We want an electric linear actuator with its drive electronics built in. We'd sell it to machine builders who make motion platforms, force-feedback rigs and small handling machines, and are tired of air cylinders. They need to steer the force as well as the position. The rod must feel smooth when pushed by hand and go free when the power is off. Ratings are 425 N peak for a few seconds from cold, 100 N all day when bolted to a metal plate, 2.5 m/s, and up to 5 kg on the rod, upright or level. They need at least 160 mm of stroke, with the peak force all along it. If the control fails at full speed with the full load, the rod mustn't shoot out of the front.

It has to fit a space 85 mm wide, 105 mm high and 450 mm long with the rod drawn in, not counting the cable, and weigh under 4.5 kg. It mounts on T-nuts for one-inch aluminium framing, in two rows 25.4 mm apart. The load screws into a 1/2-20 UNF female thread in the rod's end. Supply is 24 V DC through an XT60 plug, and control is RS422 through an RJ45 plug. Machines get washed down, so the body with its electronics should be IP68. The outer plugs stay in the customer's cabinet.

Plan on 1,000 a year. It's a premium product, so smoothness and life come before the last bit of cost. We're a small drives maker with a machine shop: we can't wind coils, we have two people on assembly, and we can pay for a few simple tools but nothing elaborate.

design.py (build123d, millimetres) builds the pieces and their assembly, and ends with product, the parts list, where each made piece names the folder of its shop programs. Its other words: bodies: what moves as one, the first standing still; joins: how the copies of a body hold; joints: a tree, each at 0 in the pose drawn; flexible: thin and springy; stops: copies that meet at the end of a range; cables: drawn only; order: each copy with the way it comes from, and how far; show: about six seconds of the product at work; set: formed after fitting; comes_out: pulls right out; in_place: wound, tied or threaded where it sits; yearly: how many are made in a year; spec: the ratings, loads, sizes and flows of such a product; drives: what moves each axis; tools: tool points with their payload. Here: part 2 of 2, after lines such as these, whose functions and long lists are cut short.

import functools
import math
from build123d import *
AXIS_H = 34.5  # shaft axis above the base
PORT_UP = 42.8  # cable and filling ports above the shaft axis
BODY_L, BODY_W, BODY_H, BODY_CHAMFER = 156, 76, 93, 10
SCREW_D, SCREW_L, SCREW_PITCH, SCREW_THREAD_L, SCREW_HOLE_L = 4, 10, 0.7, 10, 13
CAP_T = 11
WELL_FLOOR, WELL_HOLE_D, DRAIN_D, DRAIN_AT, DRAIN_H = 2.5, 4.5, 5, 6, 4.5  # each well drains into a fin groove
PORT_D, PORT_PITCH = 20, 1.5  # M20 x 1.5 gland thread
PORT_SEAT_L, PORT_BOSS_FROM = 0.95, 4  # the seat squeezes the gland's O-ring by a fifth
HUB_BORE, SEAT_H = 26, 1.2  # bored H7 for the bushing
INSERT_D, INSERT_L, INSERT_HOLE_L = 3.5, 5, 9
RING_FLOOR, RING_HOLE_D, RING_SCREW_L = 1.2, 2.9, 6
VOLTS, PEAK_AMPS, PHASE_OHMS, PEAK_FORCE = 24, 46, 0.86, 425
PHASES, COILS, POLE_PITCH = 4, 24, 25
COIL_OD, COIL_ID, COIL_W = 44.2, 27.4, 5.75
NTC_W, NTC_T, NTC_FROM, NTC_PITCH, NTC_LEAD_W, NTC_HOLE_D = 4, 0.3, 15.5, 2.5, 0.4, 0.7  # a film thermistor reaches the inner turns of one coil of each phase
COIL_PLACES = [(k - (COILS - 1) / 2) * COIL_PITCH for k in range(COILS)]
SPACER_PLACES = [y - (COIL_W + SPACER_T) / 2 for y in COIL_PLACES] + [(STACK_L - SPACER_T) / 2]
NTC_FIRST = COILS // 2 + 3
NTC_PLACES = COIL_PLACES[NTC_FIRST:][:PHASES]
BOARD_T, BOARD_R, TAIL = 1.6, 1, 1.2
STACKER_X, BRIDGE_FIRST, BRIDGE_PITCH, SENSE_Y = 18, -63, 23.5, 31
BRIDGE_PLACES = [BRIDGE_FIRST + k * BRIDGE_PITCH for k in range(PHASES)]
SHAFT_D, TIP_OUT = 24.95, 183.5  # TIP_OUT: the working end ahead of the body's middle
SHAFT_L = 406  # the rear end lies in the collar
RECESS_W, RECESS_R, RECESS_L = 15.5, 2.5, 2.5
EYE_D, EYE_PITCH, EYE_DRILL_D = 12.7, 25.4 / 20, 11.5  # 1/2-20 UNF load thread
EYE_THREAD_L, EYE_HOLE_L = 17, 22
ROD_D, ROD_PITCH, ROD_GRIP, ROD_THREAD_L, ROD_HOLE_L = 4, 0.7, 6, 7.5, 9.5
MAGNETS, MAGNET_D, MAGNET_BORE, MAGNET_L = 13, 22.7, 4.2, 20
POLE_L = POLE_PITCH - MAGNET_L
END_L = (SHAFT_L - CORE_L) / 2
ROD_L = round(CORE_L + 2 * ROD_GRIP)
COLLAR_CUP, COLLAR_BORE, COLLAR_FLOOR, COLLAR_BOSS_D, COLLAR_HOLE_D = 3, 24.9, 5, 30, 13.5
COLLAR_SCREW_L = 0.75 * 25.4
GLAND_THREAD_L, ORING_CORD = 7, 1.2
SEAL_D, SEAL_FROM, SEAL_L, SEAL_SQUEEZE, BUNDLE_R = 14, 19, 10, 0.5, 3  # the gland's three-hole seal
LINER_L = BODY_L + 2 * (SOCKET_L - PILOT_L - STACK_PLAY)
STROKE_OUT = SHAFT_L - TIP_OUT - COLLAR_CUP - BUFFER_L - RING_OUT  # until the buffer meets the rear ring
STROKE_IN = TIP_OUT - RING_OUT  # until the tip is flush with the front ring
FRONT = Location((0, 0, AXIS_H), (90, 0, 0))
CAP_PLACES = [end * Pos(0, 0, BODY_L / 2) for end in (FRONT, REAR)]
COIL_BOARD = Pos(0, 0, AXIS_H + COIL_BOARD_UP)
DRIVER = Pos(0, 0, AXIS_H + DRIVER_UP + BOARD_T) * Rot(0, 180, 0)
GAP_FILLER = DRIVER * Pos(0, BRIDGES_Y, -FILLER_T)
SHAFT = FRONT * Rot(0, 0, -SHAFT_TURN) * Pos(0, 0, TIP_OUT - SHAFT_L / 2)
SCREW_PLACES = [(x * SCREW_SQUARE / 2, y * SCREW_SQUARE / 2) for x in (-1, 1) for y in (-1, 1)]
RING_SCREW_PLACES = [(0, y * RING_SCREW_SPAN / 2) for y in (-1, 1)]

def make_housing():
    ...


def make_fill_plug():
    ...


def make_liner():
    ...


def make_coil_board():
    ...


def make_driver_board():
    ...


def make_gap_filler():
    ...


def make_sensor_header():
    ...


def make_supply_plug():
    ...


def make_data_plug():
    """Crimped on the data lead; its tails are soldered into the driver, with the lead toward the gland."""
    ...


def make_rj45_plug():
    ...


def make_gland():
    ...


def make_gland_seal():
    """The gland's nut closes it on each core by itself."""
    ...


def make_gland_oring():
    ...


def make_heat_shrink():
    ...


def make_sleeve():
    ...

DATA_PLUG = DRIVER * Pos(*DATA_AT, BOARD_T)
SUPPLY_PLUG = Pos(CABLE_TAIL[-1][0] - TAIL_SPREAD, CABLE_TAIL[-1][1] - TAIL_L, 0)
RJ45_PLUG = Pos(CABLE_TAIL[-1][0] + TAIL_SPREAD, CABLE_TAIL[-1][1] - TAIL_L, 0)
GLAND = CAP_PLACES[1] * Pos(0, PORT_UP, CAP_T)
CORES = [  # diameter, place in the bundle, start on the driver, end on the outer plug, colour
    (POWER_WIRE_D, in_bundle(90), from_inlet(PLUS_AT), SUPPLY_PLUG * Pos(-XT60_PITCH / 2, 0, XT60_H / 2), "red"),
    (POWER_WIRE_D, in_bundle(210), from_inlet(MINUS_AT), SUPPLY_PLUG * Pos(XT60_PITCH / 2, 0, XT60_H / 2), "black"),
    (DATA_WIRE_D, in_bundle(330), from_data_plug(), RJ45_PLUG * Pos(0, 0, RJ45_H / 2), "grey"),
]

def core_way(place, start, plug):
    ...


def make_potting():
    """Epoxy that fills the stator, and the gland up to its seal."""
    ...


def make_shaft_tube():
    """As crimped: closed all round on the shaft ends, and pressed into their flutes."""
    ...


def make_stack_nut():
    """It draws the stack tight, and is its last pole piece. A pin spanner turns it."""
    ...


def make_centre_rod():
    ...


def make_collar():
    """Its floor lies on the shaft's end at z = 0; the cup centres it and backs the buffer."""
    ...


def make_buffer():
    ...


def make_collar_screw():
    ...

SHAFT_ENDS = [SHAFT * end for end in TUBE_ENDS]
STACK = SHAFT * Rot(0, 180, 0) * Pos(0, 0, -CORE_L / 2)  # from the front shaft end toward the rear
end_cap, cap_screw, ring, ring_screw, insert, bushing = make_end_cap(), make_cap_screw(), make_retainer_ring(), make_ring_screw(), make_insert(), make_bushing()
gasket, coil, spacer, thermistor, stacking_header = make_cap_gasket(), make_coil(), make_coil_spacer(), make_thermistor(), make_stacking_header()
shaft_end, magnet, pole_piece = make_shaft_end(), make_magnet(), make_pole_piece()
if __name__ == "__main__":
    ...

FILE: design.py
    assembly = Compound(children=[
        FRONT * make_housing(),  # Housing-1
        *[cap * end_cap for cap in CAP_PLACES],  # End cap
        *[cap * gasket for cap in CAP_PLACES],  # Cap gasket
        *[cap * Pos(x, y, WELL_FLOOR) * cap_screw for cap in CAP_PLACES for x, y in SCREW_PLACES],  # Cap screw
        *[cap * Pos(x, y, CAP_T) * insert for cap in CAP_PLACES for x, y in RING_SCREW_PLACES],  # Insert
        *[cap * Pos(0, 0, CAP_T + SEAT_H) * bushing for cap in CAP_PLACES],  # Bushing
        *[cap * Pos(0, 0, CAP_T) * ring for cap in CAP_PLACES],  # Retainer ring
        *[cap * Pos(x, y, CAP_T + RING_FLOOR) * ring_screw for cap in CAP_PLACES for x, y in RING_SCREW_PLACES],  # Ring screw
        CAP_PLACES[0] * Pos(0, PORT_UP, CAP_T - PORT_SEAT_L) * make_fill_plug(),  # Fill plug-1
        GLAND * Pos(0, 0, -PORT_SEAT_L / 2) * make_gland_oring(),  # Gland O-ring-1
        GLAND * make_gland(),  # Gland-1
        GLAND * Pos(0, 0, SEAL_FROM) * make_gland_seal(),  # Gland seal-1
        FRONT * make_liner(),  # Liner-1
        *[FRONT * Pos(0, 0, -y) * coil for y in COIL_PLACES],  # Coil
        *[FRONT * Pos(0, 0, -y) * spacer for y in SPACER_PLACES],  # Coil spacer
        COIL_BOARD * make_coil_board(),  # Coil board-1
        *[Pos(0, y, AXIS_H + NTC_FROM) * thermistor for y in NTC_PLACES],  # Thermistor
        *[COIL_BOARD * Pos(-STACKER_X, y, BOARD_T) * stacking_header for y in BRIDGE_PLACES],  # Stacking header
        COIL_BOARD * Pos(STACKER_X, SENSE_Y, BOARD_T) * make_sensor_header(),  # Sensor header-1
        DRIVER * make_driver_board(),  # Driver board-1
        GAP_FILLER * make_gap_filler(),  # Gap filler-1
        DATA_PLUG * make_data_plug(),  # Data plug-1
        Pos() * make_potting(),  # Potting-1
        Pos() * make_heat_shrink(),  # Heat-shrink-1
        Pos() * make_sleeve(),  # Braided sleeve-1
        SUPPLY_PLUG * make_supply_plug(),  # Supply plug-1
        RJ45_PLUG * make_rj45_plug(),  # RJ45 plug-1
        SHAFT * make_shaft_tube(),  # Shaft tube-1
        *[place * shaft_end for place in SHAFT_ENDS],  # Shaft end
        SHAFT * Pos(0, 0, ROD_L / 2) * make_centre_rod(),  # Centre rod-1
        *[STACK * Pos(0, 0, k * POLE_PITCH) * pole_piece for k in range(MAGNETS)],  # Pole piece
        *[STACK * Pos(0, 0, k * POLE_PITCH + POLE_L) * magnet for k in range(MAGNETS)],  # Magnet
        STACK * Pos(0, 0, MAGNETS * POLE_PITCH) * make_stack_nut(),  # Stack nut-1
        SHAFT_ENDS[1] * Pos(0, 0, -COLLAR_CUP) * make_buffer(),  # Buffer-1
        SHAFT_ENDS[1] * make_collar(),  # Collar-1
        SHAFT_ENDS[1] * Pos(0, 0, COLLAR_FLOOR) * make_collar_screw(),  # Collar screw-1
    ])


def copies(piece, count, first=1):
    return [f"{piece}-{k}" for k in range(first, first + count)]


def thread(male, d, pitch, start, end):
    return {"male": male, "d": d, "pitch": pitch, "from": list(start), "to": list(end)}


def put(names, way, travel):
    return {"put": names if isinstance(names, list) else [names], "from": way, "travel": travel}


AHEAD, BEHIND, ABOVE, BELOW = [0, -1, 0], [0, 1, 0], [0, 0, 1], [0, 0, -1]
HEADERS = [*copies("Stacking header", PHASES), "Sensor header-1"]
GLAND_NAME = "cable gland M20 x 1.5, IP68, nickel-plated brass, with NBR seal for three cables of 4 to 4.5 mm"
STACK_ORDER = [name for pair in zip(copies("Pole piece", MAGNETS), copies("Magnet", MAGNETS)) for name in pair]
SPACER_COILS = list(zip(copies("Coil spacer", COILS + 1), [*copies("Coil", COILS), f"Coil-{COILS}"]))
WINDING_ORDER = [*[name for spacer, coil in SPACER_COILS[:-1] for name in (coil, spacer)], SPACER_COILS[-1][0]]
SENSED_COILS = copies("Coil", PHASES, NTC_FIRST + 1)

product = {
    "name": "Tubular linear motor with built-in driver, 24 V, 425 N",
    "yearly": 1000,
    "pieces": {
        "Housing": {"folder": "housing", "material": "aluminium 6063-T6", "finish": "#38363a anodised aluminium",
                    "threads": [thread(False, SCREW_D, SCREW_PITCH, (x, y, end * BODY_L / 2), (x, y, end * (BODY_L / 2 - SCREW_THREAD_L))) for end in (-1, 1) for x, y in SCREW_PLACES]},
        "End cap": {"folder": "end_cap", "material": "PBT-GF30", "finish": "#1c1c1f plastic", "threads": [thread(False, PORT_D, PORT_PITCH, (0, PORT_UP, CAP_T - PORT_SEAT_L), (0, PORT_UP, PORT_BOSS_FROM))]},
        "Cap gasket": {"folder": "cap_gasket", "material": "foam", "finish": "#2c2c2e rubber"},  # closed-cell EPDM with an adhesive back
        "Retainer ring": {"folder": "retainer_ring", "material": "PA6-GF30", "finish": "#222224 plastic"},
        "Fill plug": {"folder": "fill_plug", "material": "ASA", "finish": "#19191a plastic"},
        "Liner": {"folder": "liner", "material": "phenolic laminate", "finish": "#b9b46a plastic"},
        "Coil spacer": {"folder": "coil_spacer", "material": "PET", "finish": "white plastic"},  # with an adhesive back
        "Coil board": {"folder": "coil_board", "material": "FR4", "finish": "green plastic"},
        "Driver board": {"folder": "driver_board", "material": "FR4", "finish": "green plastic"},
        "Shaft tube": {"folder": "shaft_tube", "material": "stainless steel 304", "finish": "polished stainless steel", "set": True},
        "Shaft end": {"folder": "shaft_end", "material": "stainless steel 303", "finish": "polished stainless steel",
                      "threads": [thread(False, ROD_D, ROD_PITCH, (0, 0, -END_L), (0, 0, ROD_THREAD_L - END_L)), thread(False, EYE_D, EYE_PITCH, (0, 0, -RECESS_L), (0, 0, -EYE_THREAD_L))]},
        "Pole piece": {"folder": "pole_piece", "material": "free-cutting steel 11SMnPb30", "finish": "steel"},
        "Stack nut": {"folder": "stack_nut", "material": "free-cutting steel 11SMnPb30", "finish": "steel", "threads": [thread(False, ROD_D, ROD_PITCH, (0, 0, 0), (0, 0, POLE_L))]},
        "Collar": {"folder": "collar", "material": "aluminium 6061-T6", "finish": "#141416 anodised aluminium"},
        "Buffer": {"folder": "buffer", "material": "TPU", "finish": "#141416 rubber"},  # 80 Shore A
        "Coil": {"bought": f"linear motor stator coil, self-bonding, alpha-wound, {COIL_OD} x {COIL_ID} x {COIL_W}, 52 turns of 2.65 x 0.27 flat wire, two 1 mm shouldered pins, sensor pocket",
                 "material": "copper", "finish": "copper", "grams": 37.5},
        "Thermistor": {"bought": f"NTC thermistor 10k, 150 C, in polyimide film {NTC_W} x {NTC_T}, radial leads", "finish": "black plastic", "grams": 0.1},
        "Magnet": {"bought": "NdFeB N50H ring magnet 22.7 x 4.2 x 20, axial, nickel-plated, 120 C", "material": "NdFeB", "finish": "nickel", "grams": 59},
        "Bushing": {"bought": "flanged dry-running polymer plain bushing 25 x 26 x 25", "material": "PA6", "finish": "#4c4d4f plastic", "grams": 2},  # a filled polyamide bearing compound for 130 C
        "Potting": {"bought": "epoxy potting resin, silica-filled, low viscosity, 45 ppm/K, Tg 110 C, 0.6 W/mK, 1.55 g/cm3", "material": "epoxy", "finish": "black plastic", "grams": 468},
        "Gap filler": {"bought": "thermally conductive epoxy potting resin, thixotropic, 2 W/mK, 2.4 g/cm3", "material": "epoxy", "finish": "#7fa3c8 plastic", "grams": 16},
        "Stacking header": {"bought": "board-stacking solder header 1 x 8, 2.54 pitch, 6.3 A a pin", "finish": "brass", "grams": 1.3},
        "Sensor header": {"bought": "board-stacking solder header 1 x 10, 2.54 pitch", "finish": "brass", "grams": 1.6},
        "Supply plug": {"bought": "XT60-M plug, 30 A, 60 A peak", "finish": "yellow plastic", "grams": 3.5},
        "Data plug": {"bought": "JST SJN board-in plug, 8 poles, 2 mm pitch, side entry", "finish": "white plastic", "grams": 0.6},
        "RJ45 plug": {"bought": "RJ45 plug with boot", "finish": "grey plastic", "grams": 3},
        "Gland": {"bought": GLAND_NAME, "material": "brass", "finish": "nickel", "grams": 42,
                  "threads": [thread(True, PORT_D, PORT_PITCH, (0, 0, 0), (0, 0, -GLAND_THREAD_L))]},
        "Gland seal": {"bought": GLAND_NAME, "material": "rubber NBR", "finish": "black rubber", "grams": 1.5},
        "Gland O-ring": {"bought": f"ORING {PORT_D}x{ORING_CORD}", "material": "rubber NBR"},
        "Heat-shrink": {"bought": "thin-wall heat-shrink tubing 19/9.5", "material": "rubber", "finish": "#2b2c33 plastic", "grams": 4, "flexible": True},
        "Braided sleeve": {"bought": "braided PET cable sleeve 15", "material": "fabric", "finish": "#151517 plastic", "grams": 4, "flexible": True},
        "Centre rod": {"bought": f"ROD M{ROD_D}x{ROD_L}", "material": "stainless steel 304"},
        "Cap screw": {"bought": f"flanged button head socket screw M{SCREW_D} x {SCREW_L}", "material": "stainless steel 304", "finish": "blackened steel", "grams": 1.6,
                      "threads": [thread(True, SCREW_D, SCREW_PITCH, (0, 0, 0), (0, 0, -SCREW_L))]},
        "Ring screw": {"bought": f"ISO7380 M2.5x{RING_SCREW_L}", "material": "stainless steel 304", "finish": "blackened steel"},
        "Collar screw": {"bought": "button head socket screw 1/2-20 UNF x 3/4", "material": "stainless steel 304", "finish": "blackened steel", "grams": 29,
                         "threads": [thread(True, EYE_D, EYE_PITCH, (0, 0, 0), (0, 0, -COLLAR_SCREW_L))]},
        "Insert": {"bought": f"INSERT M2.5x{INSERT_L}"},
    },
    "bodies": {"stator": ["Housing-1"], "shaft": ["Shaft tube-1", *copies("Shaft end", 2), "Centre rod-1", *STACK_ORDER, "Stack nut-1", "Buffer-1", "Collar-1", "Collar screw-1"]},
    "joins": [
        *[[name, "Liner-1", "glue"] for name in copies("Coil", COILS) + copies("End cap", 2)],
        *[[spacer, coil, "glue"] for spacer, coil in SPACER_COILS],
        *[[name, "Coil board-1", "solder"] for name in copies("Coil", COILS) + copies("Thermistor", PHASES) + HEADERS],
        *[[name, "Driver board-1", "solder"] for name in HEADERS + ["Data plug-1"]],
        ["Gap filler-1", "Driver board-1", "glue"], ["Gap filler-1", "Housing-1", "glue"],
        *[[f"Insert-{k + 1}", f"End cap-{k // 2 + 1}", "press"] for k in range(4)],  # knurled and heat-set
        *[[f"Bushing-{k}", f"End cap-{k}", "press"] for k in (1, 2)],
        *[[f"Cap gasket-{k}", f"End cap-{k}", "glue"] for k in (1, 2)],
        *[[f"Ring screw-{k + 1}", f"Insert-{k + 1}", "glue"] for k in range(4)], ["Collar screw-1", "Shaft end-2", "glue"],  # removable thread locker
        *[[name, "Housing-1", "glue"] for name in copies("Cap screw", 8)],  # sealing thread locker
        *[[name, "Potting-1", "glue"] for name in ["Housing-1", *copies("End cap", 2), "Coil board-1", "Driver board-1"]],
        ["Fill plug-1", "End cap-1", "glue"],
        ["Heat-shrink-1", "Braided sleeve-1", "press"],  # shrunk onto the sleeve and the cores
        *[[name, "Shaft tube-1", "glue"] for name in [*copies("Shaft end", 2), *STACK_ORDER, "Stack nut-1"]],  # the stack goes in wet with epoxy
        *[["Shaft tube-1", name, "crimp"] for name in copies("Shaft end", 2)],
        ["Buffer-1", "Shaft tube-1", "press"],
    ],
    "joints": [{"name": "stroke", "type": "turn-slide", "on": "stator", "moves": "shaft", "at": [0, 0, AXIS_H], "axis": AHEAD, "range": [-STROKE_IN, STROKE_OUT], "comes_out": True}],
    "stops": [{"joint": "stroke.slide", "at": STROKE_OUT, "between": ["Buffer-1", "Retainer ring-2"]}],
    # 17 N an ampere, 12.9 N per root watt. Lasting: 100 N bolted to a metal plate, 80 N in free air. Peak: 425 N at 25 A and 22 V a phase, for seconds from cold;
    # where the magnets leave the outer coils it falls, to 375 N with the tip flush. The back voltage, 8.5 V per m/s, ends the speed.
    "drives": [{"joint": "stroke.slide", "by": ["Coil-12", "Magnet-6"], "rated": 100, "peak": PEAK_FORCE, "speed": 2500, "brake": False}],
    "tools": [{"on": "Shaft end-1", "at": [0, -TIP_OUT, AXIS_H], "payload_kg": 5}],
    # Rails: 24 V, 46 A peak, from the machine's supply and its 25 A slow fuse, by the keyed XT60 plug and two 6 mm2 cores to the driver's inner planes:
    #   red from the plug's flat side to PLUS_AT, black from its chamfered side to MINUS_AT;
    #   12 V, 0.6 A for the gate drivers and 5 V, 0.6 A for the RJ45 lead, by step-down converters; 3.3 V, 0.6 A for logic and sensors, from the 5 V.
    # Each phase (six coils, 6 A lasting, 25 A peak): its own H-bridge and shunt, by its stacking header (four soldered pins each way) and a layer of the coil board.
    # Bus ripple: 5 A at the lasting force and 21 A at the peak, or half that with the bridges interleaved; six hybrid polymer capacitors bear 4.6 A each.
    # Braking returns 260 W at most (208 N at 2.5 m/s). The controller burns it in the winding, by a current in quadrature that gives no force, and holds the bus
    #   under 28 V by its divider: 20 J warm the copper by 0.06 K. The surge diode takes only spikes, and clamps at 48 V, under the capacitors' 50 V.
    # Four Hall sensors and a thermistor in a coil of each phase: the controller's analogue inputs, by the sensor header. It takes the coils' own field off the Hall readings,
    #   and trips at 120 C among the inner turns, where the winding is hottest.
    # RS422, RS485 and 5 V: by the grey four-pair cable, from the board-in plug to the RJ45 plug. An SM712 at the board-in plug clamps each data pair to ground.
    # The motor has no brake, fan or stop button. The machine's stop silences the link, on which the controller shorts the phases and damps the shaft, and cuts the 24 V
    #   half a second later. Without power the shaft is free: an upright axis sinks, so the manual demands a brake or a counterbalance in the machine.
    "cables": [{"d": d, "finish": f"{colour} rubber", "through": core_way(*way)} for d, *way, colour in CORES],
    "order": [
        # The board places and clocks each coil by its pins. The liner goes through on a pointed mandrel while they still float; then they are soldered.
        *[{"group": f"sensed {name}", "steps": [{"put": [name]}, put(sensor, ABOVE, 10)]} for name, sensor in zip(SENSED_COILS, copies("Thermistor", PHASES))],
        {"group": "winding", "steps": [{"put": ["Coil board-1"]}, put(HEADERS, ABOVE, 10),
                                       *[put(f"@sensed {name}" if name in SENSED_COILS else name, BELOW, COIL_OD) for name in WINDING_ORDER], put("Liner-1", BEHIND, LINER_L)]},
        {"group": "driver", "steps": [{"put": ["Driver board-1"]}, put("Data plug-1", BELOW, 10)]},
        {"group": "core", "steps": [{"put": ["@winding"]}, put("@driver", ABOVE, 20)]},
        *[{"group": name, "steps": [{"put": [f"End cap-{k + 1}"]}, put(copies("Insert", 2, 2 * k + 1), outer, 10), put(f"Cap gasket-{k + 1}", inner, 10)]}
          for k, (name, outer, inner) in enumerate((("front cap", AHEAD, BEHIND), ("rear cap", BEHIND, AHEAD)))],
        {"group": "magnet shaft", "steps": [{"put": ["Shaft end-1"]}, put("Centre rod-1", BEHIND, 15), *[put(name, BEHIND, ROD_L) for name in STACK_ORDER], put("Stack nut-1", BEHIND, 20),
                                            put("Shaft end-2", BEHIND, 15), put("Shaft tube-1", BEHIND, SHAFT_L)]},
        {"put": ["Housing-1"]},
        put("@core", BEHIND, LINER_L), {"put": ["Gap filler-1"], "in_place": "poured"},
        put("@front cap", AHEAD, 25), put(copies("Cap screw", 4), AHEAD, 25),
        put("@rear cap", BEHIND, 25), put(copies("Cap screw", 4, 5), BEHIND, 25),
        put("Gland O-ring-1", BEHIND, 10), put(["Gland-1", "Gland seal-1"], BEHIND, 15),
        # The resin is poured and cured on a mandrel whose two sleeves fill the hubs and the liner's seats, which keeps the three in line.
        {"put": ["Potting-1"], "in_place": "poured"}, put("Fill plug-1", AHEAD, 15),
        {"put": ["Braided sleeve-1"], "in_place": "threaded"}, {"put": ["Heat-shrink-1"], "in_place": "threaded"},
        put(["Supply plug-1", "RJ45 plug-1"], ABOVE, 20),
        put("Bushing-1", AHEAD, 30), put("Retainer ring-1", AHEAD, 10), put(copies("Ring screw", 2), AHEAD, 15),
        put("Bushing-2", BEHIND, 30), put("Retainer ring-2", BEHIND, 10), put(copies("Ring screw", 2, 3), BEHIND, 15),
        put("@magnet shaft", AHEAD, SHAFT_L),
        put("Buffer-1", BEHIND, 30), put("Collar-1", BEHIND, 10), put("Collar screw-1", BEHIND, 25),
    ],
    "show": [{"move": {"stroke.slide": 90}, "seconds": 1.2}, {"move": {"stroke.slide": -70}, "seconds": 1.6}, {"move": {"stroke.slide": 60}, "seconds": 0.5},
             {"move": {"stroke.slide": -40}, "seconds": 0.5}, {"move": {"stroke.slide": 40, "stroke.turn": 90}, "seconds": 1.2}, {"move": {"stroke.slide": 0, "stroke.turn": 0}, "seconds": 1}],
    "spec": {"grams": 4100, "volts": VOLTS, "watts": VOLTS * PEAK_AMPS, "ip": 68, "mates": [["Shaft end-1", "1/2-20"]],
             "loads": [{"on": "Shaft end-1", "newtons": PEAK_FORCE, "way": BEHIND, "at": [0, -TIP_OUT, AXIS_H]}]},
}
